**Robot cell for stacking cartons on pallets**

**Who and why**
- Public relief and medical-supply depots stack cartons by hand, and back injuries are costing them staff.
- They buy by tender: every claim is checked on delivery, and their own fitters do repairs with hand tools.

**What it must do**
- Lift 25 kg besides the gripper, 8 cartons a minute.
- Take cartons of 385 × 285 × 190 mm from a conveyor: pick point 1,350 mm from the cell's centre, carton top at 950 mm.
- Serve two pallets of 1000 × 1200 × 150 mm in turn, stacking to 1,600 mm above the floor.
- Place within ±3 mm.
- Work beside people without a fence (ISO 10218, ISO/TS 15066).
- Drop neither arm nor carton when power fails.

**Site**
- Floor space 3.0 × 1.6 m, both pallets included.
- Mass up to 400 kg. Moved by a pallet truck with 160 mm forks, 540 mm over both, 85 mm high when lowered.
- Concrete floor; drilling is allowed.
- 220 V single phase, 1,100 W running power, 16 A fuse. Air at 6 bar, 500 l/min.
- Indoors, 5 to 40 °C, carton dust.

**Rough handling**
- A pallet shoved against the cell: 1,000 N.
- A person leaning on the controls: 200 N.
- A foot on any flat cover: 1,000 N.

**Fits with**
- Depots own other grippers, so the tool face is ISO 9409-1-80-6-M8.

**Business**
- 120 cells a year.
- Selling price under €40,000.
- The maker builds packaging machines. Tooling must pay back within two years, and two fitters assemble each cell.

# The design

## What the far corner of the pallet asks

I put the pallets on either side of a 700 mm wide base, their 1000 mm sides across and their inner edges 412 mm from its middle. A carton in the outer corner, long side across, then has its centre 1,220 mm out and 478 mm back, 1,310 mm from the middle. The wrist runs 150 mm beside the turning axis, so the arm works 1,301 mm out.

The wrist axis stands 269 mm above the carton's top. It is at 609 mm for the first layer, and near 2,060 mm when a carton passes over a full stack. A shoulder at 1,402 mm lies near the middle of that range. The longest stretch is √(1301² + 793²) = 1,524 mm, or 1,550 mm with the carton turned by 90°. Links of 900 and 750 mm give 1,650 mm.

## Options weighed at the limits

| Choice | Taken | Rejected | Why it loses |
|---|---|---|---|
| Pallets | 1000 side across: 2,824 mm wide | 1200 side across | 3,224 mm, over 3,000 |
| Arm height | Fixed column, mounting face at 1,045 mm | Arm on the deck at 210 mm | Needs √(1301² + 1495²) = 1,982 mm of arm |
| | | Lifting column | Works, but the fixed one already reaches |
| Axes | Five | Six | A forearm roll idles while the tool hangs plumb |
| Grip | Two foam vacuum bars | Four large cups | A cup over a flap gap loses a quarter of the grip |
| Shoulder reducer | Size 45 | Size 40 | 802 N m peak and 849 N m tilt, against 935 |
| Upper arm | Tube 168 × 6 | Tube 120 × 6 | Bends 2.9 times as far |

## Five joints against gravity

At full stretch the carton alone puts 25 × 9.81 × 1.65 = 405 N m on the shoulder. With gripper and arm I estimate 935 N m there and 385 N m at the elbow, to be confirmed by weighing. Motor figures below are motor torque × ratio × 0.75 for gear losses.

| Joint | Need, N m | Motor, lasting | Reducer, average / peak | Brake |
|---|---|---|---|---|
| J1 turn | 540 (about 133 kg m² to 93°/s in 0.4 s), plus 230 for the rotor (0.0022 kg m² × 160² in the same ramp); 935 tilt, 1,600 under J2's brake | 948 | 819 / 1147; tilt 1127 | 1600 |
| J2 shoulder | 935 | 948 | 819 / 1147 | 1600 |
| J3 elbow | 385 | 450 | 586 / 802 | 720 |
| J4 pitch | 64 for the carton alone: 25 for a carton 100 mm off centre, 39 in a full-speed swing (25 kg × 4.35 m/s² × 0.36 m) | 94 | 140 / 204 | 150 |
| J5 tool turn | 74 tilt for the carton alone: 25 as above, 49 in J1's ramp (25 kg × 6.7 m/s² × 0.29 m) | 94 | 140 / 204; tilt 258 | 150 |

Against gravity J2 is the tight one. Stretched level it exceeds its reducer's average rating, so it may pass through that position but not park there, and speeding up or braking may add only 1147 − 935 = 212 N m. At the conveyor, 1,342 mm out, the load falls roughly with the lever, to 935 × 1342/1650 = 760 N m.

Each joint is a bench-built cartridge: hollow strain wave reducer with crossed roller bearing, frameless motor, brake, two encoder rings and drive board. Twelve M10 screws at 32 kN grip the J1 and J2 outputs to 12 × 32 kN × 0.15 × 0.05 m = 2,880 N m, against a peak of 1,147.

Stiffness sizes the structure. The 200 × 150 × 6 column tilts the wrist down by about 0.45 mm under 935 N m. The upper arm adds about 0.7 mm (660 N m mean over 622 mm, 1.2 m from the wrist).

## Holding cardboard

The bars have 146 foam cells of 16 mm. At 30 kPa they hold 146 × 201 mm² × 0.03 = 880 N, against 245 N of carton. A 0.7 mm restrictor in each cell limits the leak where a flap lies open. Four ejectors make the vacuum from site air, with no pump to carry. The supply valve keeps its position without power, and flaps in the ejectors shut the vacuum in if air fails.

## A base that forks can enter

Ways 285 mm wide and 98 mm high cross the base and are open to the floor. Box beams bridge them and carry the column on a 20 mm pad.

The cell's weight resists tipping with roughly 330 × 9.81 × 0.3 = 970 N m, but the shoulder brake can ask 1,600. The base therefore has four tabs, shimmed and anchored once it is level.

Channel rails 750 mm long stop the pallets. A 1,000 N shove 10 mm from the end gives 740 N m at the root and 102 MPa in the channel.

Two spacers of 60 × 40 × 3 tube on each side wall keep the pallets at least 410 mm from the column axis. The upper arm's root sweeps 358 mm from that axis and the conduit beside it about 390. With the pallets 50 mm further in, a stack flush with their inner edge would have to stay below about 1.25 m.

## Materials and processes at 120 a year

| Pieces | Material | Process | What it asks of the shape |
|---|---|---|---|
| Base, decks, button box | S235 | Laser, bend, weld, powder coat | Flat plates, threads in thick ones |
| Column, beams, post, rails, spacers | S235 | Saw, weld | Stock sections |
| Foot and six arm housings | A356 | Sand cast, machine | 5–6 mm walls in the bends, one core each |
| Four large covers | PC-ABS | Mould | 1° draft, one flat joint face, no slides |
| Forearm and wrist covers | PA12 | Print | Undercuts allowed |
| Upper arm tube, collar, tool ring and flange | 6061 | Turn, drill or mill | Round seats |
| Bars, cross rails | 6063 | Saw extrusion | Constant section |
| Motor cases, carriers; rotor shafts | 6061; C45 | Turn, mill or drill | Pilots turned about one axis |

Six die-casting dies would not pay back at this volume. Sand casting needs care at the cover-screw bosses: 10 to 13 mm thick on 5–6 mm walls, they need chills to freeze soundly.

Reducers, motors, brakes, bearings, encoders, ejectors, valves, controller and 22 mm panel controls are bought.

## Cables inside, air outside

Power and bus run from board to board through the hollow joints, whose tubes have 26 mm bores, 17 mm at the wrist. The 12 mm supply and 8 mm blow-off hoses can't pass 17 mm side by side. They run outside in a 36 mm conduit, held by one strap and four clamps. J1's range ends on the operator's side, away from conveyor and pallets.

## Assembly and repair

1. Weld and coat the stand; fit feet, valves and rails; bolt down the column; close the deck.
2. Build the five cartridges on the bench.
3. Push J1 into the shoulder, add the foot, and bolt both to the column.
4. Add upper arm, forearm, wrist and tool ring, threading the harness on the way.
5. Close the covers, hang the bars, clamp the conduit, set down the controller, connect, and test with the base anchored.
6. On site: level, shim, anchor.

Each bend is cut open at its outer corner, so a straight driver reaches both legs. Board, carrier, encoder and brake come off by screws. Whether two fitters keep up with 120 cells a year is still to be timed.

## Check against the brief

| Target | Verdict |
|---|---|
| 25 kg | Not shown: J2's 760 N m at the conveyor is 7% under its reducer's average rating of 819, on estimated arm masses and without acceleration. Weigh the arm and work out the cycle's mean torque; above 819, J2 needs a larger reducer or a lighter arm. No parking at full stretch |
| 8 cartons a minute | To be tested |
| Pick point, pallets, 1,600 mm | Reach met: 1,550 of 1,650 mm. Full height met by sum with the conduit at rest, 20 mm clear of a stack flush with the pallet's inner edge; its swing is to be tested |
| ±3 mm | To be tested; reducer wind-up adds to the sag |
| Work without a fence | To be tested; collisions are sensed as twist between encoder rings. Stretched, the arm swings at 1.62 rad/s × 1.65 m = 2.7 m/s, so scanners that also see behind the stacks must slow it when someone comes near; the safe speed, and the cartons it costs, are to be worked out |
| Power failure | Brakes hold 1.7 times the shoulder load by sum. To be tested: carton hold. Missed by sum: J1's bearing, rated for 1,127 N m of tilt, when the shoulder brake asks 1,600; it must be rated above that, which makes shoulder and foot wider and heavier |
| 3.0 × 1.6 m | Met: 2,824 × 1,432 mm |
| 400 kg, pallet truck | Mass about 330 kg, to be weighed; forks clear by 13 mm in height |
| 1,100 W | To be tested; the motor rail gives 48 V × 16 A = 768 W, with peaks of 2.6 kW for 3 s. The controller's 3,000 W peak draws 13.6 A at unity power factor, under the 16 A fuse |
| Air, 500 l/min | To be tested; estimate 440 |
| 1,000 N pallet shove | Rail, end plate and screws hold by sum: 102 and about 170 MPa of 235, and 10 kN on an M10 that bears 56. So does the side wall behind a spacer: 1,000 N × 152 mm / 4 = 38 N m on a strip of 100 × 5 mm, 91 MPa. The welds of rails and spacers are to be tested |
| 200 N on controls | Post met: 140 N m, about 10 MPa; button box and joints to be tested. Not shown: the 4 mm deck under the post. If one side of the post pad takes it all, 140 N m on 260 mm gives 202 MPa of 235; work this out, and if need be extend the pad to the cross ledges. Missed by sum: the controller only rests on its feet. 200 N at the pendant, 193 mm up, tips it with 39 N m, and its 16 kg resist with 15; it must be screwed down |
| 1,000 N foot | About 135 MPa beside the column by sum; to be tested |
| ISO tool face | Met for screws, 50 mm recess, 8 mm pin and 100 mm rim. The rim is 12 mm long, so that a gripper's collar up to 8 mm deep clears the 4 mm screw heads around it; a 5 mm rim would leave it 1 mm |
| 5 to 40 °C, carton dust | To be tested; lip seals close the joints, gaskets the covers |
| Price, tooling payback | Not costed; fixed column, five axes, sand castings and printed small covers serve it |

Weak spots, and what they ask:
- The conduit hangs free beside the shoulder and can swing into the 20 mm between it and a stack flush with the pallet's inner edge. Two cartons across leave the stack's edge at 455 mm, 65 mm clear.
- Joint travel is limited by software alone. With these bars J4 ends near 127°. A safety-rated check of the joint angles must cut the drives before a link overruns and hits someone.
- The cell must not run unanchored. It could tip, so switches at the tabs must keep the motors off until all four anchors are tight.

The model that follows still lacks the five items of step 1. Next:

1. Design and test J1's bearing, the scanners, the angle check, the anchor switches and the controller's fastening. Release waits for these five and for the open sums and tests above.
2. Check the pallets' place again, also before release. The wider shoulder and the swing of the free conduit may use up the 20 mm between conduit and pallet. The spacers must then be deeper, and the floor space leaves 88 mm on each side. The pallet sensors look only 28 mm inside the pallet's inner edge, so they must move out with it.
3. Work out mass again, then price and tooling payback, which have no figures yet.

design.py (build123d, millimetres) builds the pieces and their assembly, and ends with product, the parts list, where each made piece names the folder of its shop programs. Part 1 of 4:

FILE: design.py
"""Five-axis collaborative palletizing cell for 25 kg: base, column, arm and two foam vacuum bars."""

import functools
import math
from types import SimpleNamespace as Sizes

from build123d import *


# ---------------------------------------------------------------- axes
MOUNT_Z = 1045  # the arm's mounting face above the floor
SHOULDER_Z = 357  # J2 above the mounting face
UPPER_ARM, FOREARM = 900, 750  # between the axes
SEAM = 1  # gap between two links
Q1, Q2, Q3, Q5 = 181, 47.5, 97, 1
Q4 = 180 - Q2 - Q3  # keeps the tool plumb

# ---------------------------------------------------------------- threads
PITCH = {2.5: 0.45, 3: 0.5, 4: 0.7, 5: 0.8, 6: 1, 8: 1.25, 9.73: 0.907, 10: 1.5, 12: 1.75, 16: 2, 20: 1.5, 22: 1, 25: 1.5}
G18 = 9.73  # ISO 228 G1/8
CLEAR = {2.5: 2.9, 3: 3.4, 4: 4.5, 5: 5.5, 6: 6.6, 8: 9, 10: 11, 12: 13.5}  # ISO 273 medium
CAP_HEAD = {3: (5.5, 2.5), 4: (7, 3), 5: (8.5, 4), 6: (10, 5), 8: (13, 6), 10: (16, 8), 12: (18, 10)}  # ISO 4762 head and key
SUNK_HEAD = 2.24  # ISO 10642 head over thread diameter
TOOTHED_T = 0.7  # DIN 6798 A 6.4, pressed flat
FIT, MILLED_FIT, BOND, BEARING_PLAY = 0.03, 0.08, 0.04, 0.02  # play of a pilot in a turned and in a milled or thin-walled seat, of a bonded seat, and of a bearing ring that slides
BEARING_GRIP, SILENCER_GRIP, PLUG_GRIP = 0.01, 0.03, 0.08  # interference of a thin bearing ring, a bronze silencer and a plastic plug
LEAD = 0.5  # lead-in chamfer
GASKET_T, GASKET_GAP = 1, 0.8  # a flat rubber gasket as cut and as squeezed
RUBBER_GRIP, SEAL_PRESS = 0.4, 0.6  # a rubber ring in its bore, and a seal against its face

# ---------------------------------------------------------------- joint cartridges; z = 0 is the reducer's seat, +z the output
# On a drive board: bosses carry it, and the first also the harness clip; notch: (inner radius, width) of the leads' way at -x; stage: where the bridge lies on the thermal pad.
# plugs are the mouths of the level sockets with the way they face, and jacks the upright sockets with their turn.
WIDE_REAR = Sizes(name="large", journal=40, bearing=52, shaft_bore=34, tube=32, tube_end=30, tube_bore=26, end_bearing=37, ring=52, post_pcd=62, reader=72, wall=3, floor=4, hub=41, board=122, harness=8, core=4,
                  bosses=[(47, -10), (27, 41), (-31, 19), (-21, -44)], notch=(39, 14), stage=(0, 40.5, 0), pad=(20, 34), pegs={"motor": [(-8.8, -5.7), (-8.8, 5.7)]},
                  plugs={"motor": (-26.5, 38, 180), "link": (48, -28, 0), "tube": (48, 27, 0)},
                  jacks={"brake": (-33, -8, 180), "heat": (-45, -13, 180), "encoder": (-31, 6, 90), "link signals": (30, -42, 180), "tube signals": (46, 11.5, 0), "wrist": (8, -36.5, 270)})
SLIM_REAR = Sizes(name="small", journal=30, bearing=42, shaft_bore=23.5, tube=22, tube_end=20, tube_bore=17, end_bearing=27, ring=41, post_pcd=51, reader=58, wall=2.5, floor=2.5, hub=30, board=80, harness=5, core=2,
                  bosses=[(32, -8), (-22, 25), (-20, -26)], notch=(26, 9), stage=(17.5, 13, 37), pad=(13, 24), pegs={"link": [(-4.6, -2.35), (-4.6, 2.35)]},
                  plugs={"motor": (-8, 25, 180), "link": (26, -21.5, 0)},
                  jacks={"brake": (-21, 0.5, 90), "heat": (-25, -8.5, 195), "encoder": (-18.5, -15.5, 210), "tool": (2.5, -33, 180)})
BEARING_W, END_BEARING_W, BEARING_OUT, LIP = 7, 4, 1.5, 1.5
WAVE_T, WAVE_FREE, WAVE_GAP, WAVE_PRESS = 0.5, 4, 2, 0.3  # the wave spring behind a rotor's bearing
FLAT, RING_T, READER_T, READ_GAP, BOARD_T, POST_L, PILOT = 0.8, 4, 1.6, 1, 1.6, 6, 3
CARRIER_LAP, CARRIER_SCREWS, CARRIER_TAP, BOSS_D, BOSS_H, PEG_D, NOTCH_R = 7, (0, 105, 240), 6.5, 7, 3, 3, 3.5  # the screws are spaced to fit one way only
CLIP_W, CLIP_T, BUSH_T, PRESSURE_T = 8, 1, 1.5, 4
DIAMOND_SHANK, DIAMOND_HEAD, DIAMOND_LAND, DIAMOND_FLANK, DIAMOND_GRIP = 8, 8, 1, 30, 0.01  # the pins that clock a reducer beside its pilots
DIAMOND_RIM, DIAMOND_SHOULDER, DIAMOND_SPOT, DIAMOND_SINK = 2, 1.5, 2.5, 1.7  # a pin's shoulder and its recess under the reducer's flange: so much wider than the pin, and so deep
SEAL_OVER, SEAL_DEEP = 4, 4  # a seam seal's seat in the mouth: so much wider than the reducer's flange, and so deep


def cartridge(**sizes):
    """A cartridge's sizes, with the stations along its axis that follow from them."""
    j = Sizes(**sizes)
    j.mouth = j.out_z - PILOT - SEAM
    j.seal = j.od + SEAL_OVER
    j.z_in = -j.depth - 2
    j.z_stack = j.z_in - PILOT - j.in_m - 1
    j.z_back = j.z_stack - j.stack
    j.z_wall = j.z_back - j.winding - 1.5
    j.z_bearing = j.z_wall + BEARING_OUT
    j.z_lip = j.z_bearing - BEARING_W - WAVE_GAP
    j.z_rear = j.z_lip - LIP
    j.z_brake = j.z_rear - j.brake_l
    j.z_reader = j.z_brake - POST_L
    j.z_ring = j.z_reader - READER_T - READ_GAP
    j.z_floor = j.z_ring - RING_T - 1
    j.z_tube = j.z_floor - END_BEARING_W
    j.z_board = j.z_floor - j.rear.floor - BOSS_H
    return j


# Torques in N m. nominal, average, peak, shock and tilt are the reducer's; rated and most are what the drive gives the joint, for good and for a moment; kt is per A rms.
LARGE = cartridge(  # J1 and J2: the largest hollow unit that the 208 housings take
    size=45, ratio=160, nominal=523, average=819, peak=1147, shock=2483, tilt=1127, rated=819, most=1147, speed=93, grams=(7000, 2100, 800),
    od=192, flange=15, pcd=176, m=8, screw=30, body=160, depth=42, out_z=32, bore=52, seat=16,
    out_d=134, out_pcd=100, out_m=10, out_n=12, out_screw=30, dowel=6, web=12, eye=70,
    in_d=76, in_pcd=66, in_m=4, stator=130, stack=36, winding=7, gap=92, hub=56, torque=7.9, kt=0.2, watts=2000, motor_grams=(1010, 620, 800),
    case=139, case_pcd=148, case_m=5, case_flange=7, case_screw=16, lead_r=57, lead_d=8,
    brake=104, brake_l=20, brake_pcd=92, brake_m=4, brake_torque=10, brake_watts=20, brake_grams=(760, 160), rear=WIDE_REAR)
MEDIUM = cartridge(  # J3
    size=40, ratio=120, nominal=382, average=586, peak=802, shock=1530, tilt=849, rated=450, most=600, speed=178, grams=(4200, 1300, 500),
    od=160, flange=13, pcd=147, m=6, screw=25, body=132, depth=38, out_z=28, bore=46, seat=14,
    out_d=118, out_pcd=88, out_m=8, out_n=12, out_screw=25, dowel=6, web=10, eye=62,
    in_d=70, in_pcd=60, in_m=4, stator=100, stack=32, winding=6, gap=70, hub=50, torque=5, kt=0.14, watts=1800, motor_grams=(540, 330, 400),
    case=108, case_pcd=117, case_m=4, case_flange=5, case_screw=12, lead_r=44, lead_d=8,
    brake=80, brake_l=18, brake_pcd=70, brake_m=4, brake_torque=6, brake_watts=16, brake_grams=(400, 90), rear=WIDE_REAR)
SMALL = cartridge(  # J4 and J5
    size=25, ratio=100, nominal=87, average=140, peak=204, shock=369, tilt=258, rated=87, most=204, speed=178, grams=(1150, 380, 160),
    od=108, flange=8, pcd=100, m=4, screw=16, body=90, depth=24, out_z=21, bore=29, seat=10,
    out_d=76, out_pcd=57, out_m=5, out_n=8, out_screw=20, dowel=4, web=8, eye=42,
    in_d=47, in_pcd=40.5, in_m=3, stator=70, stack=18, winding=4.5, gap=49, hub=32, torque=1.25, kt=0.17, watts=400, motor_grams=(160, 90, 120),
    case=75, case_pcd=81.5, case_m=3, case_flange=4, case_screw=10, lead_r=31, lead_d=4.5,
    brake=58, brake_l=14, brake_pcd=51, brake_m=3, brake_torque=1.5, brake_watts=8, brake_grams=(150, 40), rear=SLIM_REAR)
FLANGE_SCREWS, CASE_SCREWS, CASE_ODD, SPLINE_Z = 12, 6, 10, 2.2  # one of a case's screws stands CASE_ODD degrees off, so that it fits one way only

# ---------------------------------------------------------------- bends
# Leg a runs along +x on the joint's axis and leg b along +z: (length, radius at the end, radius at the corner).
# knee and throat round the outer and the inner corner. The cover's plane leans by tilt and lies lift outside the corner.
SHOULDER = Sizes(a=(130, 104, 104), b=(254, 104, 104), knee=90, throat=20, wall=6, tilt=36, lift=19, m=4, cap=None, printed=False,
                 screws=[(130, 27), (79, 70), (-11, 87), (-90, 43)], ends={"a": ("web", LARGE), "b": ("seat", LARGE)})
ARM_ROOT = Sizes(a=(129, 104, 100), b=(132, 84, 98), knee=94, throat=18, wall=6, tilt=31, lift=9, m=4, cap=None, printed=False,
                 screws=[(135, 0), (106, 50), (43, 79), (-28, 84), (-87, 50)], ends={"a": ("seat", LARGE), "b": ("spigot", None)})
ELBOW = Sizes(a=(135, 85, 84), b=(146, 84, 84), knee=82, throat=22, wall=6, tilt=30, lift=8, m=4, cap=None, printed=False,
              screws=[(131, 24), (95, 51), (37, 69), (-24, 67), (-69, 38)], ends={"a": ("seat", MEDIUM), "b": ("spigot", None)})
FOREARM_ROOT = Sizes(a=(109, 85, 82), b=(222, 67, 77), knee=76, throat=20, wall=5, tilt=30, lift=6, m=4, cap=None, printed=False,
                     screws=[(107, 24), (50, 58), (-20, 65), (-68, 39)], ends={"a": ("web", MEDIUM), "b": ("socket", None)})
FOREARM_END = Sizes(a=(80, 61, 61), b=(490, 66, 60), knee=56, throat=12, wall=5, tilt=23, lift=3, m=3, cap=None, printed=True,
                    screws=[(123, 23), (72, 44), (12, 52), (-44, 33)], ends={"a": ("seat", SMALL), "b": ("flange", None)})
WRIST = Sizes(a=(84, 61, 61), b=(86, 58, 59), knee=56, throat=18, wall=5, tilt=45, lift=6, m=3, cap=(100, 72), printed=True,
              screws=[(31, 44), (-19, 49)], ends={"a": ("web", SMALL), "b": ("seat", SMALL)})
COVER_WALL, MOULD_DRAFT = 3, 1
COVER_SCREW = {4: Sizes(length=12, floor=3, bore=8.2, boss=13, tap=10.5, deep=17), 3: Sizes(length=10, floor=2.5, bore=6.3, boss=10, tap=8.5, deep=13)}
SHOULDER_OFFSET = SHOULDER.a[0] + SEAM + ARM_ROOT.a[0]
FOREARM_OFFSET = SHOULDER_OFFSET - ELBOW.a[0] - SEAM - FOREARM_ROOT.a[0]
WRIST_OFFSET = FOREARM_OFFSET - FOREARM_END.a[0] - SEAM - WRIST.a[0]

# ---------------------------------------------------------------- foot, tube, collar, clamps
FOOT_D, FOOT_RIM, FOOT_H = 250, 20, SHOULDER_Z - SHOULDER.b[0] - SEAM
FOOT_FLARE, FOOT_ARC, FOOT_PCD, FOOT_SCALLOP, FOOT_SCREW = 234, 300, 230, 18, 40
FOOT_ROOM, FOOT_SPOT, FOOT_DOWEL, FOOT_DOWEL_DEEP = (198, 188), 118, 8, 13
INLET_Z, INLET_R, INLET_SPOT = 52, 105, 34  # the arm's connector, M25 x 1.5
TUBE_D, TUBE_WALL, TUBE_L = 2 * ELBOW.b[1], 6, UPPER_ARM - ARM_ROOT.b[0] - ELBOW.b[0]
TUBE_SEAT, PIN = TUBE_D - 10, (5, 12)  # the tube's ends are bored; a pin clocks each end, and the collar
SPIGOT_D, SPIGOT_BORE, SPIGOT_L, SPIGOT_SCREWS, SPIGOT_AT = TUBE_SEAT - 0.2, 138, 28, 12, 11  # bonded and screwed
SOCKET_D, SOCKET_L, SOCKET_SCREWS, SOCKET_AT = 122, 38, 8, 22  # bonded and screwed
SINK = 0.5  # radial screws lie this far under the surface
COLLAR_L, COLLAR_D = FOREARM - FOREARM_ROOT.b[0] - FOREARM_END.b[0], 133
COLLAR_BORE, COLLAR_WEB, COLLAR_PILOT, COLLAR_EYE, COLLAR_PCD, COLLAR_SCREWS, FLANGE_T = 107, 10, 80, 68, 96, 8, 14
COLLAR_PIN = [(0, COLLAR_PCD / 2)]
BAND_W, BAND_SEAT = 9, 129
CLAMP_W, CLAMP_T, CONDUIT_D = 24, 0.8, 36

# ---------------------------------------------------------------- tool
RING_D, RING_L, RING_BORE, RING_PCD, RING_SCREWS = 115, 39, 92, 102, 6
PLATE_FLAT, PLATE_Z, PLATE_ANGLES, PLATE_SIZE, PLATE_SCREWS, PLATE_HOLE = 55, 27, (30, 90), (30, 20, 2), (22, 12), 12
FLANGE_RIM, FLANGE_BOSS, FLANGE_BOSS_D, FLANGE_SCALLOPS, SCALLOP_D = 9, 12, 100, 12, 10
ISO_PCD, ISO_PILOT, ISO_RECESS, ISO_DOWEL = 80, 50, 6, 8  # ISO 9409-1-80-6-M8
RING_DOWEL, RING_DOWEL_DEEP, RING_DOWEL_AT = 4, 9, 210  # clocks the flange on the ring
FLANGE_Z = SEAM + RING_L + FLANGE_RIM + FLANGE_BOSS
ADAPTER, ADAPTER_R, ADAPTER_SCREWS, ADAPTER_BORE, ADAPTER_SINK = (120, 150, 15), 5, (100, 130), 15, 8.5
RAIL, RAIL_L, RAIL_PORT, PLUG_T = 40, 265, 6.8, 4
SLOT = [(4.1, 0), (4.1, 3), (9, 3), (9, 6), (5, 12)]  # half of a slot 8 for M8 nuts: (across, deep)
BRACKET_W, BRACKET_T, BRACKET_SLOT, WASHER_T, SPRING_WASHER_T = 35, 5, 10, 1.6, 2
BAR_W, BAR_L, BAR_H, CAP_T, VALVE_T, FOAM_T = 130, 390, 50, 16, 0.6, 20
FOAM_SQUEEZE = 4  # as the arm presses it on a carton; the vacuum draws it in 2 more
BODY_L = BAR_L - 2 * (CAP_T + GASKET_GAP)
BAR_SLOT, STRIP_Z, STRIP_T, FLUTE_Z, RIB_Z, RIB = 45, (-5, -21), 2, (-27, -37), (-47, -44, -41, -24), 0.6
CAP_SCREWS = [(side * 59, z) for side in (-1, 1) for z in (-14, -43)]
CAP_NOTCH, CAP_NOTCH_DEEP, CAP_EDGE, CAP_SLOT = 9, 4, 2, (16, 6)
EJECTOR_D, EJECTOR_L, EJECTOR_BORE, EJECTORS, SUCTION_X = 16, 80, 15, [(-10, -12), (10, -12)], -132
EXHAUST_ROOM = [(21, -3), (33, -3), (33, -9), (38, -15), (54, -15), (54, -28), (21, -28)]
VACUUM_ROOM = [(18, -23), (18, -31), (54, -31), (54, -47)]  # half of it
BLOW_OFF, BLOW_OFF_Z, EXHAUST, WINDOW = 28, -39, (38, -22), (30, 32, 13, 4)  # WINDOW: centre, length, height, depth
GALLERY, RETURN = (28, 6, 5), (66, 14, 6)  # pockets inside the caps: length, height, depth
SUCTION_D, RESTRICTOR_D, FOAM_HOLE, PORT_TAP, SILENCER_D, SILENCER_L, DUCT_D = 6, 0.7, 16, 8, 10, 70, 4
ABSORBER, ABSORBERS = (10, 350), [(side * x, -23) for side in (-1, 1) for x in (26, 49)]  # line the exhaust rooms
SUCTION = [(24 * (k - 7) + 12 * (row % 2), 22 * row) for row in range(-2, 3) for k in range(15 - row % 2)]
SUPPLY = Sizes(name="Supply", feed=12, tube=10, tee=(-208, 26, 263), union=(225, -15), port=1, colours=("#2878d0 plastic", "black plastic"))
RELEASE = Sizes(name="Blow-off", feed=8, tube=8, tee=(-208, 26, 239), union=(225, -105), port=2, colours=("#2878d0 plastic", "clear"))
AIR_LINES = (SUPPLY, RELEASE)

# ---------------------------------------------------------------- stand
BASE_W, BASE_L, DECK, SKIRT_Z, WALL_T, DECK_T = 700, 1350, 210, 10, 5, 4
INNER_W, INNER_L = BASE_W - 2 * WALL_T, BASE_L - 2 * WALL_T
FORK_W, FORK_Y, FORK_Z = 285, 222, 98  # the fork ways: width, middle and top
FLOOR_Z, FLOOR_T, FLOOR_Y, FEET, LEDGE = 22, 12, FORK_Y + FORK_W / 2, (590, 1220), 20  # a floor plate at each end
SIDE_BEAM, SIDE_BEAM_L = (80, 40, 3, 6), 1000  # bridges the fork ways
WALL_SCREWS = [(y, 120) for y in (-400, 0, 400)]
BEAM, BEAM_Y, BEAM_Z, PAD, COLUMN_FOOT = (100, 50, 5, 10), 125, 105, (360, 350, 20), (330, 300, 15)
PAD_Z = BEAM_Z + BEAM[1]
COLUMN_Z = PAD_Z + PAD[2] + COLUMN_FOOT[2]
COLUMN_BOLTS = [(x, y) for x in (-140, 0, 140) for y in (-BEAM_Y, 0, BEAM_Y) if x or y]
COLUMN_DOWEL, COLUMN_DOWELS = (10, 30), [(side * 70, side * BEAM_Y) for side in (-1, 1)]
COLUMN, COLUMN_WALL, COLUMN_R, TOP_PLATE, COLUMN_EYE = (200, 150), 6, 18, 12, 90
TOP_T = TOP_PLATE - 0.4  # ground flat after welding
TYPE_PLATE, TYPE_PLATE_Z = (100, 56, 0.5), 645
VENT, VENT_CUT, VENT_X, VENT_Z = 148, 125, 213, 108
TAB, TAB_X, TAB_LAP, TAB_SLOT, TAB_SLOT_Y = (95, 40, 6), 207, 15, (24, 14), 23
SHIM, ANCHOR = (60, 36, SKIRT_Z - TAB[2]), (12, 100, 70)  # ANCHOR: thread, length, and depth in the floor; both are set on site
HATCH_Y, DECK_GAP = 187, 1
DECK_SCREWS = {"front": (-560, -300, -40), "middle": (40, 150), "rear": (240, 620)}
COLUMN_SCREWS = ((110, 181), (200, 103))  # four of each, round the column
CROSS_SCREW_Y = COLUMN_SCREWS[0][1] - HATCH_Y
COLUMN_LEDGE_Y = -COLUMN_SCREWS[0][1] - CROSS_SCREW_Y
CROSS_LEDGES = (-INNER_L / 2 + LEDGE / 2, -400, COLUMN_LEDGE_Y, HATCH_Y, INNER_L / 2 - LEDGE / 2)
PULL, PULL_AT, LAMP_AT, LAMP = (36, 100), (245, 400), (312, -615), (50, 128)
GROMMETS, GROMMET_HOLE, CONDUIT_END = [(0, -625), (270, -50)], 44, (170, -90, 440)
STOP_RAIL, STOP_L, STOP_Z, STOP_END = (150, 48, 6), 750, 90, 10
STOP_Y, STOP_HOLES = BASE_L / 2 - WALL_T - STOP_RAIL[1], (270, 690)
STOP_BOLTS, STOP_PAD = [(z, y) for z in (-42, 42) for y in (16, 36)], (120, 15)  # (up from the rail's middle, behind its back); the pad's length and thickness
SENSOR_AT, SENSOR_SCREWS, SENSOR_EYE, BUSH_ROOM = 80, 25, 12, 4
GLAND_AT, AIR_AT = (60, 165), (-20, 165)
VALVES_AT, VALVE_SCREWS, EARTH_AT = (0, 500), (180, 80), (200, 530)
CABLE_Z = PAD_Z + 8  # cables and air lines cross the base on top of the beams, clear of the forks
POST, POST_Y, POST_TOP, POST_FOOT, POST_SCREWS, POST_EYE = (100, 50, 3, 6), -275, 885, (160, 56, 6), (136, 32), 24
HOOP, HOOP_R, HOOP_NOSE, HOOP_SCREW = (75, 40, 2), 8, 10, (14, 21)  # length, height and thickness; its screws lie so far behind the post's middle and under its top
POST_PAD = (260, 80, 8)  # stiffens the deck under the post
BOX_L, BOX_T, BOX_R, BOX_END_T = 336, 2, 2, 6
BOX_Y, BOX_Z, BOX_EYE = -395, POST_TOP - POST[1], (POST_EYE, POST[1] / 2)
BOX_SECTION = [(0, 0), (0, 50), (-25, 75), (-97, 75), (-97, 0)]
BOX_SCREWS, BUTTON_Y, BUTTON_PITCH, BUTTON_HOLE = (-20, -77), -60, 65, 22.3  # IEC 60947-5-1 panel holes
CONTROLLER, CONTROLLER_Y, CONTROLLER_FEET, DOOR = (430, 255, 348), -595, 22, 35
STRAP_X, STRAP_Z, STRAP_T, STRAP_REACH = 65, 685, 3, 32
PENDANT, PENDANT_AT = (248, 160, 22), (42, 403)
SPACER, SPACER_L, SPACER_Y, SPACER_Z = (60, 40, 3, 6), 100, 490, 129  # level with the pallet's deck, beside the fork ways
PALLET_X, PALLET_DECK, PALLET_FOOT, PALLET_FOOT_L, PALLET_RIB = 912, 42, 135, 170, 7
PALLET, PALLET_Y, CARTON, STACK_AT = (1000, 1200, 150), STOP_Y - 602, (385, 285, 190), (455, -555)


# ================================================================ helpers
def round_about(pcd, count, start=0):
    return [(pcd / 2 * math.cos(math.radians(start + 360 * k / count)), pcd / 2 * math.sin(math.radians(start + 360 * k / count))) for k in range(count)]


def corners(x, y):
    return [(a * x / 2, b * y / 2) for a, b in ((1, 1), (-1, 1), (-1, -1), (1, -1))]


def shifted(points, by):
    return [(x + by[0], y + by[1]) for x, y in points]


def both_sides(half):
    return half + [(-x, y) for x, y in half[::-1]]


def frame(origin, x, z):
    return Plane(origin, x_dir=x, z_dir=z).location


def broken(points):
    """A turned outline of (diameter, z); a third number chamfers that corner, a fourth is the radius of an arc that leads to it."""
    out = []
    for before, (d, z, *more), after in zip(points[-1:] + points, points, points[1:] + points[:1]):
        if more and more[0]:
            for other in (before, after):
                run = math.hypot((other[0] - d) / 2, other[1] - z)
                out.append((d + (other[0] - d) * more[0] / run, z + (other[1] - z) * more[0] / run, 0))
        else:
            out.append((d, z, more[1] if len(more) > 1 else 0))
    return out


def lathe_sketch(points):
    points = broken(points)
    with BuildSketch(Plane.XZ) as sketch:
        with BuildLine():
            for (d0, z0, _), (d1, z1, radius) in zip(points[-1:] + points, points):
                RadiusArc((d0 / 2, z0), (d1 / 2, z1), radius) if radius else Line((d0 / 2, z0), (d1 / 2, z1))
        make_face()
    return sketch.sketch


def turned(points):
    with BuildPart() as part:
        revolve(lathe_sketch(points), Axis.Z)
    return part.part


def ring(bore, outside, z0, z1):
    return turned([(bore, z0), (outside, z0), (outside, z1), (bore, z1)])


def block(x0, x1, y0, y1, z0, z1):
    return Solid.make_box(abs(x1 - x0), abs(y1 - y0), abs(z1 - z0), Plane((min(x0, x1), min(y0, y1), min(z0, z1))))


def tap_drill(m):
    return round((m - PITCH[m]) * 20 + 0.01) / 20


@functools.cache
def tapped(m, depth):
    """A blind thread that runs down from z = 0; its core hole goes three pitches further."""
    core, deep = tap_drill(m), depth + 3 * PITCH[m]
    return turned([(0, 2), (m, 2), (m, -depth), (core, -depth), (core, -deep), (0, -deep - 0.18 * core)])


@functools.cache
def bored(d, depth):
    """A hole that runs down from z = 0."""
    return ring(0, d, -depth, 0)


@functools.cache
def sunk(m, depth, sink=0):
    """A clearance hole with a 90 degree countersink for ISO 10642."""
    top = SUNK_HEAD * m + 2 * sink
    return turned([(0, 1), (top + 2, 1), (CLEAR[m], (CLEAR[m] - top) / 2), (CLEAR[m], -depth), (0, -depth)])


def on(points, z=0, flip=False):
    """Places on a level; flip turns them to face down."""
    return [Pos(x, y, z) * Rot(180 * flip, 0, 0) for x, y in points]


def each_at(at, points, z=0):
    return [at * p for p in on(points, z)]


def radial(radius, count, z):
    """Places round a tube that face outward."""
    return [Rot(0, 0, 360 * (k + 0.5) / count) * Pos(radius, 0, z) * Rot(0, 90, 0) for k in range(count)]


def pin_place(radius, z):
    """The one place on a tube, between two of the radial ones, that faces +x."""
    return [Pos(radius, 0, z) * Rot(0, 90, 0)]


def each(tool, places):
    return [place * tool for place in places]


def female(m, places, depth):
    return [{"male": False, "d": m, "pitch": PITCH[m], "from": list(p.position), "to": list((p * Pos(0, 0, -depth)).position)} for p in places]


def male(m, z0, z1):
    return [{"male": True, "d": m, "pitch": PITCH[m], "from": [0, 0, z0], "to": [0, 0, z1]}]


# ================================================================ standard parts
def key_socket(across, top, depth):
    with BuildPart() as socket:
        with BuildSketch(Plane.XY.offset(top)):
            RegularPolygon(across / 2, 6, major_radius=False)
        extrude(amount=-depth)
    return socket.part


def make_cap_screw(m, length):
    (head, key), tip = CAP_HEAD[m], min(0.12 * m, 0.6)
    with BuildPart() as screw:
        revolve(lathe_sketch([(0, -length), (m, -length, tip), (m, 0), (head, 0), (head, m, 0.1 * m), (0, m)]), Axis.Z)
        add(key_socket(key, m, 0.55 * m), mode=Mode.SUBTRACT)
    return screw.part


def make_sunk_screw(m, length):
    with BuildPart() as screw:
        revolve(lathe_sketch([(0, -length), (m, -length, 0.1 * m), (m, -0.62 * m), (SUNK_HEAD * m, 0), (0, 0)]), Axis.Z)
        add(key_socket(0.6 * m, 0, 0.44 * m), mode=Mode.SUBTRACT)
    return screw.part


def make_button_screw(m, length):
    with BuildPart() as screw:
        revolve(lathe_sketch([(0, -length), (m, -length, 0.12 * m), (m, 0), (1.9 * m, 0), (1.9 * m, 0.08 * m), (1.72 * m, 0.22 * m), (0.77 * m, 0.55 * m), (0, 0.55 * m)]), Axis.Z)
        add(key_socket(0.62 * m, 0.55 * m, 0.33 * m), mode=Mode.SUBTRACT)
    return screw.part


def make_nut(m, across, height):
    with BuildPart() as nut:
        with BuildSketch():
            RegularPolygon(across / 2, 6, major_radius=False)
            Circle(m / 2, mode=Mode.SUBTRACT)
        extrude(amount=height)
        revolve(lathe_sketch([(0, 0), (across, 0), (across + height, height / 2), (across, height), (0, height)]), Axis.Z, mode=Mode.INTERSECT)
    return nut.part


def make_dowel(d, length):
    return turned([(0, 0), (d, 0, 0.1 * d), (d, length, 0.1 * d), (0, length)])


def make_diamond_pin(d, shoulder=0):
    """The shank is pressed in below z = 0. The head bears only on two lands at +y and -y, and is relieved along x."""
    shank, head, slope = d + DIAMOND_GRIP, d - FIT, math.tan(math.radians(DIAMOND_FLANK))
    tip = (math.sqrt(head ** 2 - DIAMOND_LAND ** 2) + DIAMOND_LAND / slope) / 2
    rim = [(d + DIAMOND_RIM, 0), (d + DIAMOND_RIM, shoulder)] if shoulder else []
    with BuildPart() as pin:
        revolve(lathe_sketch([(0, -DIAMOND_SHANK), (shank, -DIAMOND_SHANK, 0.1 * d), (shank, 0), *rim, (head, shoulder), (head, shoulder + DIAMOND_HEAD, 0.1 * d), (0, shoulder + DIAMOND_HEAD)]), Axis.Z)
        with BuildSketch(Plane.XY.offset(shoulder)):
            Circle(d)
            Polygon((0, -tip), (tip * slope, 0), (0, tip), (-tip * slope, 0), align=None, mode=Mode.SUBTRACT)
        extrude(amount=DIAMOND_HEAD, mode=Mode.SUBTRACT)
    return pin.part


def make_set_screw(m, length):
    with BuildPart() as screw:
        revolve(lathe_sketch([(0, -length), (m, -length, 0.12 * m), (m, 0), (0, 0)]), Axis.Z)
        add(key_socket(m / 2, 0, 0.6 * m), mode=Mode.SUBTRACT)
    return screw.part


def make_washer():
    return ring(8.4, 16, 0, WASHER_T)


def make_spring_washer():
    """Pressed flat."""
    with BuildPart() as washer:
        add(ring(8.1, 14.8, 0, SPRING_WASHER_T))
        add(block(0, 8, -0.5, 0.5, 0, SPRING_WASHER_T), mode=Mode.SUBTRACT)
    return washer.part


def make_toothed_washer():
    with BuildPart() as washer:
        with BuildSketch():
            Circle(5.5)
            Circle(3.2, mode=Mode.SUBTRACT)
            with PolarLocations(5.5, 12):
                Rectangle(2.4, 0.6, mode=Mode.SUBTRACT)
        extrude(amount=TOOTHED_T)
    return washer.part


def make_standoff():
    with BuildPart() as post:
        with BuildSketch():
            RegularPolygon(2.75, 6, major_radius=False)
        extrude(amount=POST_L)
        add(bored(3, 6))
        add(Pos(0, 0, POST_L) * bored(3, POST_L - 1), mode=Mode.SUBTRACT)
    return post.part


def make_slot_nut():
    with BuildPart() as nut:
        add(block(-9, 9, -6.5, 6.5, -9, -3))
        add(bored(8, 10), mode=Mode.SUBTRACT)
    return nut.part


# ================================================================ joint cartridges
def flange_holes(j):
    return round_about(j.pcd, FLANGE_SCREWS, 15)


def output_holes(j):
    return round_about(j.out_pcd, j.out_n, 180 / j.out_n)


def output_dowel(j):
    return [(j.out_pcd / 2, 0)]


def flange_dowel(j):
    return [(j.pcd / 2, 0)]


def input_holes(j):
    return round_about(j.in_pcd, CASE_SCREWS)


def case_holes(j):
    return round_about(j.case_pcd, 1, 30 + CASE_ODD) + round_about(j.case_pcd, CASE_SCREWS, 30)[1:]


def brake_holes(j):
    return round_about(j.brake_pcd, 3, 30)


def post_holes(rear):
    return round_about(rear.post_pcd, 3, 90)


def lead_hole(j):
    return [(-j.lead_r, 0)]


def carrier_screws(j, inward=0):
    return [Rot(0, 0, angle) * Pos(j.case / 2 - inward, 0, j.z_rear + CARRIER_LAP / 2) * Rot(0, 90, 0) for angle in CARRIER_SCREWS]


def make_reducer_housing(j):
    """Flange, flexspline mount and outer race of the crossed roller bearing."""
    with BuildPart() as housing:
        revolve(lathe_sketch([(j.in_d + 0.4, j.z_in), (j.stator - FIT, j.z_in, LEAD), (j.stator - FIT, -j.depth), (j.body - MILLED_FIT, -j.depth, 1), (j.body - MILLED_FIT, 0), (j.od, 0, LEAD), (j.od, j.flange, LEAD),
                              (j.body, j.flange), (j.body, j.out_z - 6, LEAD), (j.out_d + 0.4, j.out_z - 6), (j.out_d + 0.4, 2), (j.in_d + 0.4, 2)]), Axis.Z)
        add(each(bored(CLEAR[j.m], j.flange), on(flange_holes(j), j.flange)), mode=Mode.SUBTRACT)
        add(each(bored(j.dowel + FIT, j.flange), on(flange_dowel(j), j.flange)), mode=Mode.SUBTRACT)
        add(each(bored(j.case_m, 12), on(case_holes(j), -j.depth, True)), mode=Mode.SUBTRACT)
    return housing.part


def make_reducer_output(j):
    """Circular spline and inner race."""
    with BuildPart() as output:
        revolve(lathe_sketch([(j.rear.tube_end + BOND, SPLINE_Z, 0.3), (j.out_d - MILLED_FIT, SPLINE_Z), (j.out_d - MILLED_FIT, j.out_z, LEAD), (j.rear.tube_end + BOND, j.out_z, LEAD)]), Axis.Z)
        add(each(bored(j.out_m, 2 * j.out_m), on(output_holes(j), j.out_z)), mode=Mode.SUBTRACT)
        add(each(bored(j.dowel, DIAMOND_SHANK), on(output_dowel(j), j.out_z)), mode=Mode.SUBTRACT)
    return output.part


def make_wave_generator(j):
    with BuildPart() as shaft:
        revolve(lathe_sketch([(j.bore, j.z_in, LEAD), (j.in_d, j.z_in), (j.in_d, 2), (j.bore, 2)]), Axis.Z)
        add(each(bored(j.in_m, 9), on(input_holes(j), j.z_in, True)), mode=Mode.SUBTRACT)
    return shaft.part


def rotor_shaft_outline(j):
    r, end, step = j.rear, j.z_reader + READ_GAP, min(j.hub - BOND, j.rear.journal + 3)
    neck = [(j.hub - BOND, j.z_bearing + 3, LEAD), (step, j.z_bearing + 3)] if step < j.hub - 1 else []
    relief = [(r.shaft_bore, j.z_back), (j.hub - 10, j.z_back), (j.hub - 10, j.z_in + PILOT, LEAD)] if neck else [(r.shaft_bore, j.z_in + PILOT, 0.3)]
    return [(j.bore - FIT, j.z_in + PILOT, 0.3), (j.bore - FIT, j.z_in), (j.in_d - 1, j.z_in, 0.3), (j.in_d - 1, j.z_in - PILOT, 0.3), (j.hub + 2, j.z_in - PILOT), (j.hub + 2, j.z_stack), (j.hub - BOND, j.z_stack),
            *neck, (step, j.z_bearing, 0.3), (r.journal + BEARING_GRIP, j.z_bearing), (r.journal + BEARING_GRIP, end, LEAD), (r.shaft_bore, end, LEAD), *relief]


def make_rotor_shaft(j):
    """Hollow shaft: a pilot in the wave generator, the magnet seat, the bearing's journal and a flat that drives the brake."""
    with BuildPart() as shaft:
        revolve(lathe_sketch(rotor_shaft_outline(j)), Axis.Z)
        add(each(bored(CLEAR[j.in_m], PILOT), on(input_holes(j), j.z_in)), mode=Mode.SUBTRACT)
        add(block(j.rear.journal / 2 - FLAT, j.hub, -j.hub, j.hub, j.z_rear, j.z_board), mode=Mode.SUBTRACT)
    return shaft.part


def motor_case_outline(j):
    rim, top, seat, pilot = j.case_pcd + 2.2 * j.case_m, -j.depth, j.rear.bearing + BEARING_PLAY, j.case - 2 * j.rear.wall - MILLED_FIT
    return [(j.stator + BOND, top, LEAD), (rim, top, LEAD), (rim, top - j.case_flange, LEAD), (j.case, top - j.case_flange), (j.case, j.z_rear + CARRIER_LAP, 0.3), (pilot, j.z_rear + CARRIER_LAP), (pilot, j.z_rear, LEAD),
            (j.rear.bearing - 5, j.z_rear), (j.rear.bearing - 5, j.z_lip), (seat, j.z_lip), (seat, j.z_wall, LEAD), (j.stator - 3, j.z_wall), (j.stator - 3, j.z_back), (j.stator + BOND, j.z_back)]


def make_motor_case(j):
    """Cup that carries stator, brake and drive carrier, piloted on the reducer. The rear bearing's outer ring slides in it."""
    wall = j.z_wall - j.z_rear
    with BuildPart() as case:
        revolve(lathe_sketch(motor_case_outline(j)), Axis.Z)
        add(each(bored(CLEAR[j.case_m], j.case_flange), on(case_holes(j), -j.depth)), mode=Mode.SUBTRACT)
        add(each(bored(j.brake_m, wall), on(brake_holes(j), j.z_wall)), mode=Mode.SUBTRACT)
        add(each(bored(j.lead_d, wall), on(lead_hole(j), j.z_wall)), mode=Mode.SUBTRACT)
        add(each(tapped(3, CARRIER_TAP), carrier_screws(j, j.rear.wall)), mode=Mode.SUBTRACT)
    return case.part


def make_stator(j):
    return turned([(j.gap, j.z_back), (j.stator, j.z_back, LEAD), (j.stator, j.z_stack, LEAD), (j.gap, j.z_stack)])


def make_windings(j):
    """Potted end turns on both sides of the stack, joined along its slots."""
    inner, outer, top, low = j.gap + 1.6, j.stator - 5, j.z_stack + j.winding, j.z_back - j.winding
    return turned([(j.gap - 0.3, j.z_stack + 1), (inner, j.z_stack + 1), (inner, top, 1), (outer, top, 2), (outer, j.z_stack), (j.gap, j.z_stack),
                   (j.gap, j.z_back), (outer, j.z_back), (outer, low, 2), (inner, low, 1), (inner, j.z_back - 1), (j.gap - 0.3, j.z_back - 1)])


def make_rotor(j):
    return turned([(j.hub, j.z_stack, 0.3), (j.gap - 1.4, j.z_stack, 0.3), (j.gap - 1.4, j.z_back, 0.3), (j.hub, j.z_back, 0.3)])


def make_bearing_ring(small, large, width, outer):
    thick, edge, play = 0.35 * (large - small), 0.04 * width, BEARING_PLAY * outer
    bore, outside = (large - thick, large) if outer else (small, small + thick)
    crest, near, far = large - 0.6 * thick + 2 * play, play - 0.3 * width, -play - 0.7 * width
    race = [(bore, near), (crest, near), (crest, far), (bore, far)] if outer else [(outside, far), (crest, far), (crest, near), (outside, near)]
    edges = [(bore, -width, edge), (outside, -width, edge), (outside, 0, edge), (bore, 0, edge)]
    return turned(edges + race if outer else edges[:2] + race + edges[2:])


def make_rotor_bearing(rear, outer):
    return make_bearing_ring(rear.journal, rear.bearing, BEARING_W, outer)


def make_tube_bearing(rear, outer):
    return make_bearing_ring(rear.tube_end, rear.end_bearing, END_BEARING_W, outer)


def make_wave_spring(rear):
    """Three waves, squeezed from WAVE_FREE to WAVE_GAP; it lies on z = 0 and pushes the outer ring."""
    wave = (WAVE_GAP + WAVE_PRESS - WAVE_T) / 2
    rims = [Edge.make_spline([(x, y, wave * (1 + math.cos(3 * math.atan2(y, x)))) for x, y in round_about(d, 36)], periodic=True) for d in (rear.bearing - 6, rear.bearing - 0.4)]
    with BuildPart() as spring:
        extrude(Face.make_surface_from_curves(*rims), WAVE_T, dir=(0, 0, 1))
    return spring.part


def make_brake_body(j):
    """Friction plate, armature, springs and coil; the encoder's posts stand on its back."""
    hub, disc = j.rear.journal + 7, j.brake_pcd - 3 * j.brake_m
    with BuildPart() as brake:
        revolve(lathe_sketch([(hub, j.z_rear), (j.brake, j.z_rear, LEAD), (j.brake, j.z_brake, LEAD), (hub, j.z_brake), (hub, j.z_rear - 5.2), (disc + 1, j.z_rear - 5.2), (disc + 1, j.z_rear - 2), (hub, j.z_rear - 2)]), Axis.Z)
        add(each(bored(CLEAR[j.brake_m], j.brake_l), on(brake_holes(j), j.z_rear)), mode=Mode.SUBTRACT)
        add(each(bored(CAP_HEAD[j.brake_m][0] + 0.6, j.brake_l - 9), on(brake_holes(j), j.z_brake, True)), mode=Mode.SUBTRACT)
        add(each(bored(3, 7.5), on(post_holes(j.rear), j.z_brake, True)), mode=Mode.SUBTRACT)
    return brake.part


def flatted_bore(journal, z0, z1):
    with BuildPart() as bore:
        add(ring(0, journal + BOND, z0, z1))
        add(block(journal / 2 - FLAT + BOND / 2, journal, -journal, journal, z0, z1), mode=Mode.SUBTRACT)
    return bore.part


def make_brake_disc(j):
    hub, disc = j.rear.journal + 6, j.brake_pcd - 3 * j.brake_m
    with BuildPart() as rotor:
        revolve(lathe_sketch([(0, j.z_rear), (hub, j.z_rear), (hub, j.z_rear - 2.1), (disc, j.z_rear - 2.1), (disc, j.z_rear - 5.1), (hub, j.z_rear - 5.1), (hub, j.z_reader + READ_GAP + RING_T), (0, j.z_reader + READ_GAP + RING_T)]), Axis.Z)
        add(flatted_bore(j.rear.journal, j.z_board, j.z_rear), mode=Mode.SUBTRACT)
    return rotor.part


def ring_screw(radius):
    """Where a set screw enters an encoder ring."""
    return frame((radius, 0, RING_T / 2), (0, 1, 0), (1, 0, 0))


def encoder_ring(rear, bore):
    with BuildPart() as magnet:
        add(ring(0, rear.ring, 0, RING_T))
        add([bore, ring_screw(rear.ring / 2) * bored(2.5, rear.ring / 2)], mode=Mode.SUBTRACT)
    return magnet.part


def make_motor_ring(rear):
    """It stops on the brake's hub, and its set screw bears on the shaft's flat."""
    return encoder_ring(rear, flatted_bore(rear.journal, 0, RING_T))


def make_output_ring(rear):
    """It stops on the tube's shoulder, and a set screw holds it."""
    return encoder_ring(rear, ring(0, rear.tube_end, 0, RING_T))


def make_encoder_reader(rear):
    with BuildPart() as reader:
        add(ring(rear.tube + 2, rear.reader, -READER_T, 0))
        add(each(bored(3.2, READER_T), on(post_holes(rear))), mode=Mode.SUBTRACT)
    return reader.part


def cable_tube_outline(j):
    r, seat = j.rear, j.rear.tube_end - BEARING_PLAY
    return [(r.tube_bore, j.out_z, LEAD), (r.tube_end, j.out_z, 0.3), (r.tube_end, SPLINE_Z), (r.tube, SPLINE_Z, 0.2), (r.tube, j.z_ring, 0.2), (seat, j.z_ring), (seat, j.z_tube, 0.3), (r.tube_bore, j.z_tube, LEAD)]


def make_cable_tube(j):
    """One shoulder stops in the reducer's output, the other sets the encoder ring's gap; behind that ring it runs in a bearing."""
    return turned(cable_tube_outline(j))


def carrier_outline(j, back):
    """back: the face round the hub."""
    r, bore, front, end = j.rear, j.case - 2 * j.rear.wall, j.z_rear + CARRIER_LAP, j.z_board - BOARD_T
    rim = [(j.case, j.z_floor), (r.board, j.z_floor, LEAD), (r.board, back)] if r.board > j.case else [(j.case, back)]
    return [(bore, front, LEAD), (j.case, front, 0.3), *rim, (r.hub, back), (r.hub, end, LEAD), (r.end_bearing - 2, end, LEAD), (r.end_bearing - 2, j.z_tube),
            (r.end_bearing - BEARING_GRIP, j.z_tube), (r.end_bearing - BEARING_GRIP, j.z_floor, 0.3), (bore, j.z_floor)]


def carrier_bosses(rear):
    return [(x, -y) for x, y in rear.bosses]


def lead_way(rear, outer):
    """The opening at -x for the leads of motor, brake and encoder."""
    inner, width = rear.notch
    with BuildSketch() as opening:
        with Locations((-(inner + outer) / 2, 0)):
            RectangleRounded(outer - inner, width, NOTCH_R)
    return opening.sketch


def carrier_slot(j):
    return lead_way(j.rear, j.case / 2 - j.rear.wall - 0.6)


def make_drive_carrier(j):
    """Cup over brake and encoder. It carries the cable tube's bearing and the drive board, and leads the bridge's heat to the motor case."""
    deck = j.z_board + BOSS_H
    with BuildPart() as carrier:
        revolve(lathe_sketch(carrier_outline(j, deck)), Axis.Z)
        add(each(bored(BOSS_D, BOSS_H), on(carrier_bosses(j.rear), deck)))
        add(each(bored(3, j.z_floor - j.z_board), on(carrier_bosses(j.rear), j.z_floor)), mode=Mode.SUBTRACT)
        add(each(bored(CLEAR[3], j.rear.wall + 1), carrier_screws(j)), mode=Mode.SUBTRACT)
        extrude(Pos(0, 0, deck) * carrier_slot(j), j.rear.floor, mode=Mode.SUBTRACT)
    return carrier.part


def make_hub_bush(rear):
    """Lines the mouth of the carrier's hub and covers the end of the turning tube."""
    bore, seat = rear.tube_bore - 1, rear.end_bearing - 2 + PLUG_GRIP
    return turned([(bore, -2.5, LEAD), (seat, -2.5, LEAD), (seat, 0), (rear.hub, 0), (rear.hub, BUSH_T, LEAD), (bore, BUSH_T, 1.4)])


def make_thermal_pad(rear):
    """Soft gap filler; the MOSFETs sink into it."""
    with BuildPart() as pad:
        with BuildSketch():
            with Locations((rear.pad[0] / 2, 0)):
                Rectangle(*rear.pad)
        extrude(amount=-BOSS_H)
    return pad.part


def make_harness_clip(rear):
    """Its eye stands on the first boss, and its loop grips the harness over the board's x axis."""
    across, r = -rear.bosses[0][1], rear.harness / 2
    with BuildPart() as clip:
        with BuildSketch(Plane.YZ):
            Polygon((-4, 0), (across, 0), (across, 2 * CLIP_T), (-4, 2 * CLIP_T), align=None)
            with Locations((across, r + CLIP_T)):
                Circle(r + CLIP_T)
                Circle(r, mode=Mode.SUBTRACT)
        extrude(amount=CLIP_W / 2, both=True)
        add(ring(0, CLEAR[3], 0, 2 * CLIP_T), mode=Mode.SUBTRACT)
    return clip.part


def on_board(spot, z=0):
    x, y, turn = spot
    return Pos(x, y, z) * Rot(0, 0, turn)


def peg_holes(rear):
    return [tuple((on_board(rear.plugs[name]) * Pos(*peg)).position)[:2] for name, pegs in rear.pegs.items() for peg in pegs]

def make_drive_board(rear):
    with BuildPart() as board:
        with BuildSketch():
            Circle(rear.board / 2)
            Circle((rear.hub + 1) / 2, mode=Mode.SUBTRACT)
            add(lead_way(rear, rear.board), mode=Mode.SUBTRACT)
            for points, d in ((rear.bosses, 3.2), (peg_holes(rear), PEG_D)):
                with Locations(points):
                    Circle(d / 2, mode=Mode.SUBTRACT)
        extrude(amount=BOARD_T)
    return board.part


def make_pressure_ring(j):
    """Steel under the heads of an output's screws; it spreads their force over the aluminium."""
    with BuildPart() as plate:
        with BuildSketch():
            Circle((j.out_pcd + CLEAR[j.out_m]) / 2 + 3)
            Circle(j.eye / 2 + 1, mode=Mode.SUBTRACT)
            with Locations(output_holes(j)):
                Circle(CLEAR[j.out_m] / 2, mode=Mode.SUBTRACT)
        extrude(amount=PRESSURE_T)
    return plate.part


def make_seam_seal(j):
    """Lip ring in the mouth; its lip stands over the shoulder that it sits on, and wipes the face of the next link."""
    d, z = j.seal, j.mouth
    return turned([(d + RUBBER_GRIP, z - SEAL_DEEP), (d + RUBBER_GRIP, z - 1.5), (d - 4, z - 1.5), (d, z + SEAM + SEAL_PRESS), (d - 2, z + SEAM + SEAL_PRESS), (d - 8, z - 1.5), (d - 8, z - SEAL_DEEP)])


# ================================================================ bends and their covers
def bend_solid(bend, wall=0, past=0):
    """Two round legs that flow into each other; with wall, the room inside them."""
    (la, ra, ca), (lb, rb, cb) = [(length, end - wall, corner - wall) for length, end, corner in (bend.a, bend.b)]
    rails, arc = [], (1, math.sqrt(0.5), 1)
    for c, s in ((1, 0), (1, 1), (0, 1), (-1, 1), (-1, 0), (-1, -1), (0, -1), (1, -1), (1, 0)):
        corner = Vector(cb * c, (ca + cb) / 2 * s, ca * c)
        ends = Vector(la + past, ra * s, ra * c), Vector(rb * c, rb * s, lb + past)
        radius = (bend.throat + bend.knee) / 2 + c * (bend.throat - bend.knee + 2 * wall) / 2
        rails.append([ends[0], corner + (ends[0] - corner).normalized() * radius, corner, corner + (ends[1] - corner).normalized() * radius, ends[1]])
    skin = [Face.make_bezier_surface([rail[i:k] for rail in rails[q:q + 3]], [[u * v for v in along] for u in arc])
            for q in (0, 2, 4, 6) for i, k, along in ((0, 2, (1, 1)), (1, 4, arc), (3, 5, (1, 1)))]
    rims = [Face(Wire([Edge.make_bezier(*[rail[end] for rail in rails[q:q + 3]], weights=list(arc)) for q in (0, 2, 4, 6)])) for end in (0, 4)]
    return Solid(Shell(skin + rims)).fix()


def leg_end(bend, leg):
    """The end face of a leg, z pointing out."""
    return frame((bend.a[0], 0, 0), (0, 0, 1), (1, 0, 0)) if leg == "a" else Pos(0, 0, bend.b[0])


def leg_radius(bend, leg, inward):
    length, end, corner = getattr(bend, leg)
    return end + (corner - end) * inward / length


def cover_plane(bend):
    c, s = math.cos(math.radians(bend.tilt)), math.sin(math.radians(bend.tilt))
    return Plane((-c * bend.lift, 0, -s * bend.lift), x_dir=(-s, 0, c), z_dir=(-c, 0, -s))


def cover_screws(bend):
    return bend.screws + [(u, -v) for u, v in bend.screws[::-1] if v]


def cover_bosses(bend, z0, z1, draft=0):
    """A boss for each cover screw, running out into the wall."""
    with BuildPart() as boss:
        with BuildSketch(Plane.XY.offset(z0)):
            with Locations((14, 0)):
                SlotCenterToCenter(28, COVER_SCREW[bend.m].boss)
        extrude(amount=z1 - z0, taper=-draft)
    return [cover_plane(bend).location * Pos(u, v) * Rot(0, 0, math.degrees(math.atan2(v, 0.45 * (u - 20)))) * boss.part for u, v in cover_screws(bend)]


def end_outlines(bend, leg, stock=0, out=40):
    """The metal that closes a leg and the way through it, as turned outlines; stock is left on the faces that are machined."""
    (kind, j), s, lead = bend.ends[leg], 2 * stock, 0 if stock else LEAD
    if kind == "seat":
        deep = j.mouth + j.seat
        entry = [(j.od + 1 - s, 0)] if stock else [(j.seal, 0), (j.seal, -SEAL_DEEP), (j.od + 1, -SEAL_DEEP)]
        way = [*entry, (j.od + 1 - s, stock - j.mouth, stock), (j.body - s, stock - j.mouth, lead), (j.body - s, -deep - 6)]
    elif kind == "web":
        deep = j.web
        way = [*([] if stock else [(j.out_d, 0, LEAD), (j.out_d, -PILOT)]), (j.eye - s, stock - PILOT), (j.eye - s, -deep - 12)]
    elif kind == "spigot":
        deep, way = 8, [(SPIGOT_BORE, 0), (SPIGOT_BORE, -14)]
    elif kind == "socket":
        deep, way = SOCKET_L + 5, [(SOCKET_D - s, 0, lead), (SOCKET_D - s, stock - SOCKET_L), (SOCKET_D - 8, stock - SOCKET_L), (SOCKET_D - 8, -SOCKET_L - 11)]
    else:
        deep, way = FLANGE_T, [(COLLAR_PILOT - s, 0, lead), (COLLAR_PILOT - s, -FLANGE_T - 6)]
    room = 2 * (leg_radius(bend, leg, deep) - bend.wall)
    boss = [(0, -deep)]
    if kind == "web":
        d = j.out_pcd + CAP_HEAD[j.out_m][0] + 2
        boss = [(0, -deep - PILOT - stock), *([(d, -deep - PILOT - stock)] if stock else []), (d, -deep - PILOT), (d + 6, -deep)]
    metal = [(0, 5), *boss, (room - 3, -deep), (room + 3, -deep - 3), (room + 40, -deep - 3), (room + 40, 5)]
    flare = way[0][0] + 2 * lead if kind != "spigot" else way[0][0]
    return metal, [(0, out), (flare, out), *([(flare, 0), (way[0][0], -lead)] if flare > way[0][0] else []), *way[1:], (0, way[-1][1])]


def bend_room(bend, stock=0, out=40):
    """All that is hollow in a bend: the core of its casting."""
    with BuildPart() as room:
        add(bend_solid(bend, bend.wall, 1))
        add(cover_bosses(bend, -COVER_SCREW[bend.m].deep, 1 + stock), mode=Mode.SUBTRACT)
        add([leg_end(bend, leg) * turned(end_outlines(bend, leg, stock)[0]) for leg in "ab"], mode=Mode.SUBTRACT)
        add([leg_end(bend, leg) * turned(end_outlines(bend, leg, stock, out)[1]) for leg in "ab"])
    return room.part


def end_holes(bend, leg):
    """(what, diameter, depth, places) of the holes in the end of a leg."""
    kind, j = bend.ends[leg]
    if kind == "seat":
        return [("tap", j.m, j.seat + 3.5, on(flange_holes(j), -j.mouth)), ("ream", j.dowel, j.seat + 3.5, on(flange_dowel(j), -j.mouth)),
                ("spot", j.dowel + DIAMOND_SPOT, DIAMOND_SINK, on(flange_dowel(j), -j.mouth))]
    if kind == "web":
        return [("drill", CLEAR[j.out_m], j.web + 1, on(output_holes(j), -PILOT)), ("ream", j.dowel, j.web + 1, on(output_dowel(j), -PILOT))]
    if kind == "spigot":
        return [("tap", 5, 11, radial(SPIGOT_D / 2, SPIGOT_SCREWS, SPIGOT_AT)), ("ream", PIN[0], 11, pin_place(SPIGOT_D / 2, SPIGOT_AT))]
    if kind == "socket":
        return [("sink", 5, 10, radial(leg_radius(bend, leg, SOCKET_AT), SOCKET_SCREWS, -SOCKET_AT)), ("ream", PIN[0], 10, pin_place(leg_radius(bend, leg, SOCKET_AT), -SOCKET_AT))]
    return [("tap", 5, FLANGE_T + 1, on(round_about(COLLAR_PCD, COLLAR_SCREWS, 22.5))), ("ream", PIN[0], FLANGE_T + 1, on(COLLAR_PIN))]


def make_bend(bend):
    """Cast housing, open at the corner, with a machined end on each leg."""
    screw = COVER_SCREW[bend.m]
    with BuildPart() as housing:
        add(bend_solid(bend))
        split(bisect_by=cover_plane(bend), keep=Keep.BOTTOM)
        if bend.ends["b"][0] == "spigot":
            add(leg_end(bend, "b") * turned([(0, -1), (SPIGOT_D, -1), (SPIGOT_D, SPIGOT_L, 1), (0, SPIGOT_L)]))
        add(bend_room(bend), mode=Mode.SUBTRACT)
        for leg in "ab":
            for what, d, depth, places in end_holes(bend, leg):
                tool = sunk(d, depth, SINK) if what == "sink" else ring(0, d, -depth, 1)
                add([leg_end(bend, leg) * p * tool for p in places], mode=Mode.SUBTRACT)
        add([cover_plane(bend) * p * tapped(bend.m, screw.tap) for p in on(cover_screws(bend))], mode=Mode.SUBTRACT)
    return housing.part


def cover_room(bend):
    with BuildPart() as room:
        add(bend_solid(bend, COVER_WALL, 1))
        if bend.cap:
            add(turned([(0, 0), (bend.cap[0] - 2 * COVER_WALL, 0), (bend.cap[0] - 2 * COVER_WALL, COVER_WALL - bend.cap[1], 2), (0, COVER_WALL - bend.cap[1])]))
        add(cover_bosses(bend, -2, 70, MOULD_DRAFT), mode=Mode.SUBTRACT)
    return room.part


def cover_wells(bend):
    """The sunk seats of the cover screws, square to the joint face."""
    screw, flare = COVER_SCREW[bend.m], 2 * 70 * math.tan(math.radians(MOULD_DRAFT))
    well = turned([(0, -1), (CLEAR[bend.m], -1), (CLEAR[bend.m], screw.floor), (screw.bore, screw.floor), (screw.bore + flare, screw.floor + 70), (0, screw.floor + 70)])
    return [cover_plane(bend).location * p * well for p in on(cover_screws(bend), GASKET_GAP)]


def cover_shell(bend):
    with BuildPart() as shell:
        add(bend_solid(bend))
        if bend.cap:
            add(turned([(0, 0), (bend.cap[0], 0), (bend.cap[0], 3 - bend.cap[1]), (bend.cap[0] - 6, -bend.cap[1], 0, 3), (0, -bend.cap[1])]))
        split(bisect_by=cover_plane(bend).offset(GASKET_GAP), keep=Keep.TOP)
        add(cover_room(bend), mode=Mode.SUBTRACT)
    return shell.part


def make_cover(bend):
    """The outer corner of a bend."""
    with BuildPart() as cover:
        add(cover_shell(bend))
        add(cover_wells(bend), mode=Mode.SUBTRACT)
    return cover.part


def make_cover_gasket(bend):
    """Flat gasket with the outline of the cover's joint face."""
    face = cover_plane(bend).offset(GASKET_GAP).to_local_coords(cover_shell(bend)).faces().filter_by(Plane.XY).sort_by(Axis.Z)[0]
    with BuildPart() as gasket:
        extrude(face, GASKET_T, dir=(0, 0, 1))
        add(each(bored(CLEAR[bend.m], GASKET_T + 2), on(cover_screws(bend), GASKET_T + 1)), mode=Mode.SUBTRACT)
    return gasket.part


# ================================================================ foot, tube, collar and clamps
FOOT_BOLTS, FOOT_DOWELS = round_about(FOOT_PCD, 4, 45), round_about(FOOT_PCD, 2)
INLET = frame((0, -INLET_R, INLET_Z), (1, 0, 0), (0, -1, 0))


def foot_outline():
    j, under = LARGE, FOOT_H - PILOT - LARGE.web
    return [(FOOT_ROOM[0], 0), (FOOT_D, 0, 1), (FOOT_D, FOOT_RIM, 1), (FOOT_FLARE, FOOT_RIM), (2 * SHOULDER.b[1], FOOT_H, 0, FOOT_ARC), (j.out_d, FOOT_H, LEAD), (j.out_d, FOOT_H - PILOT),
            (j.eye, FOOT_H - PILOT, 1), (j.eye, under, 1), (FOOT_SPOT, under), (FOOT_SPOT, under - 2), (FOOT_ROOM[1], under - 2, 6)]


def make_foot():
    with BuildPart() as foot:
        revolve(lathe_sketch(foot_outline()), Axis.Z)
        add(each(bored(FOOT_SCALLOP, FOOT_H - FOOT_RIM), on(FOOT_BOLTS, FOOT_H)), mode=Mode.SUBTRACT)
        add(each(bored(CLEAR[10], FOOT_RIM), on(FOOT_BOLTS, FOOT_RIM)), mode=Mode.SUBTRACT)
        add(each(bored(FOOT_DOWEL, FOOT_DOWEL_DEEP + 0.6), on(FOOT_DOWELS, 0, True)), mode=Mode.SUBTRACT)
        add(each(bored(CLEAR[LARGE.out_m], 20), on(output_holes(LARGE), FOOT_H)), mode=Mode.SUBTRACT)
        add(each(bored(LARGE.dowel, 20), on(output_dowel(LARGE), FOOT_H)), mode=Mode.SUBTRACT)
        add([INLET * ring(0, INLET_SPOT, 0, 20), INLET * bored(25, 15)], mode=Mode.SUBTRACT)
    return foot.part


def make_arm_connector():
    return turned([(14, -10), (25, -10, 1), (25, 0), (31, 0), (31, 5), (26, 5), (26, 14), (29, 14), (29, 34, 1), (22, 38), (22, 52, 2), (14, 52)])


def tube_holes():
    return radial(TUBE_D / 2, SPIGOT_SCREWS, SPIGOT_AT) + radial(TUBE_D / 2, SPIGOT_SCREWS, TUBE_L - SPIGOT_AT)


def tube_pins():
    return pin_place(TUBE_D / 2, SPIGOT_AT) + pin_place(TUBE_D / 2, TUBE_L - SPIGOT_AT)


def tube_outline():
    bore, deep = TUBE_D - 2 * TUBE_WALL, SPIGOT_L + 1
    return [(TUBE_SEAT, 0, 1), (TUBE_D, 0), (TUBE_D, TUBE_L), (TUBE_SEAT, TUBE_L, 1), (TUBE_SEAT, TUBE_L - deep), (bore, TUBE_L - deep), (bore, deep), (TUBE_SEAT, deep)]
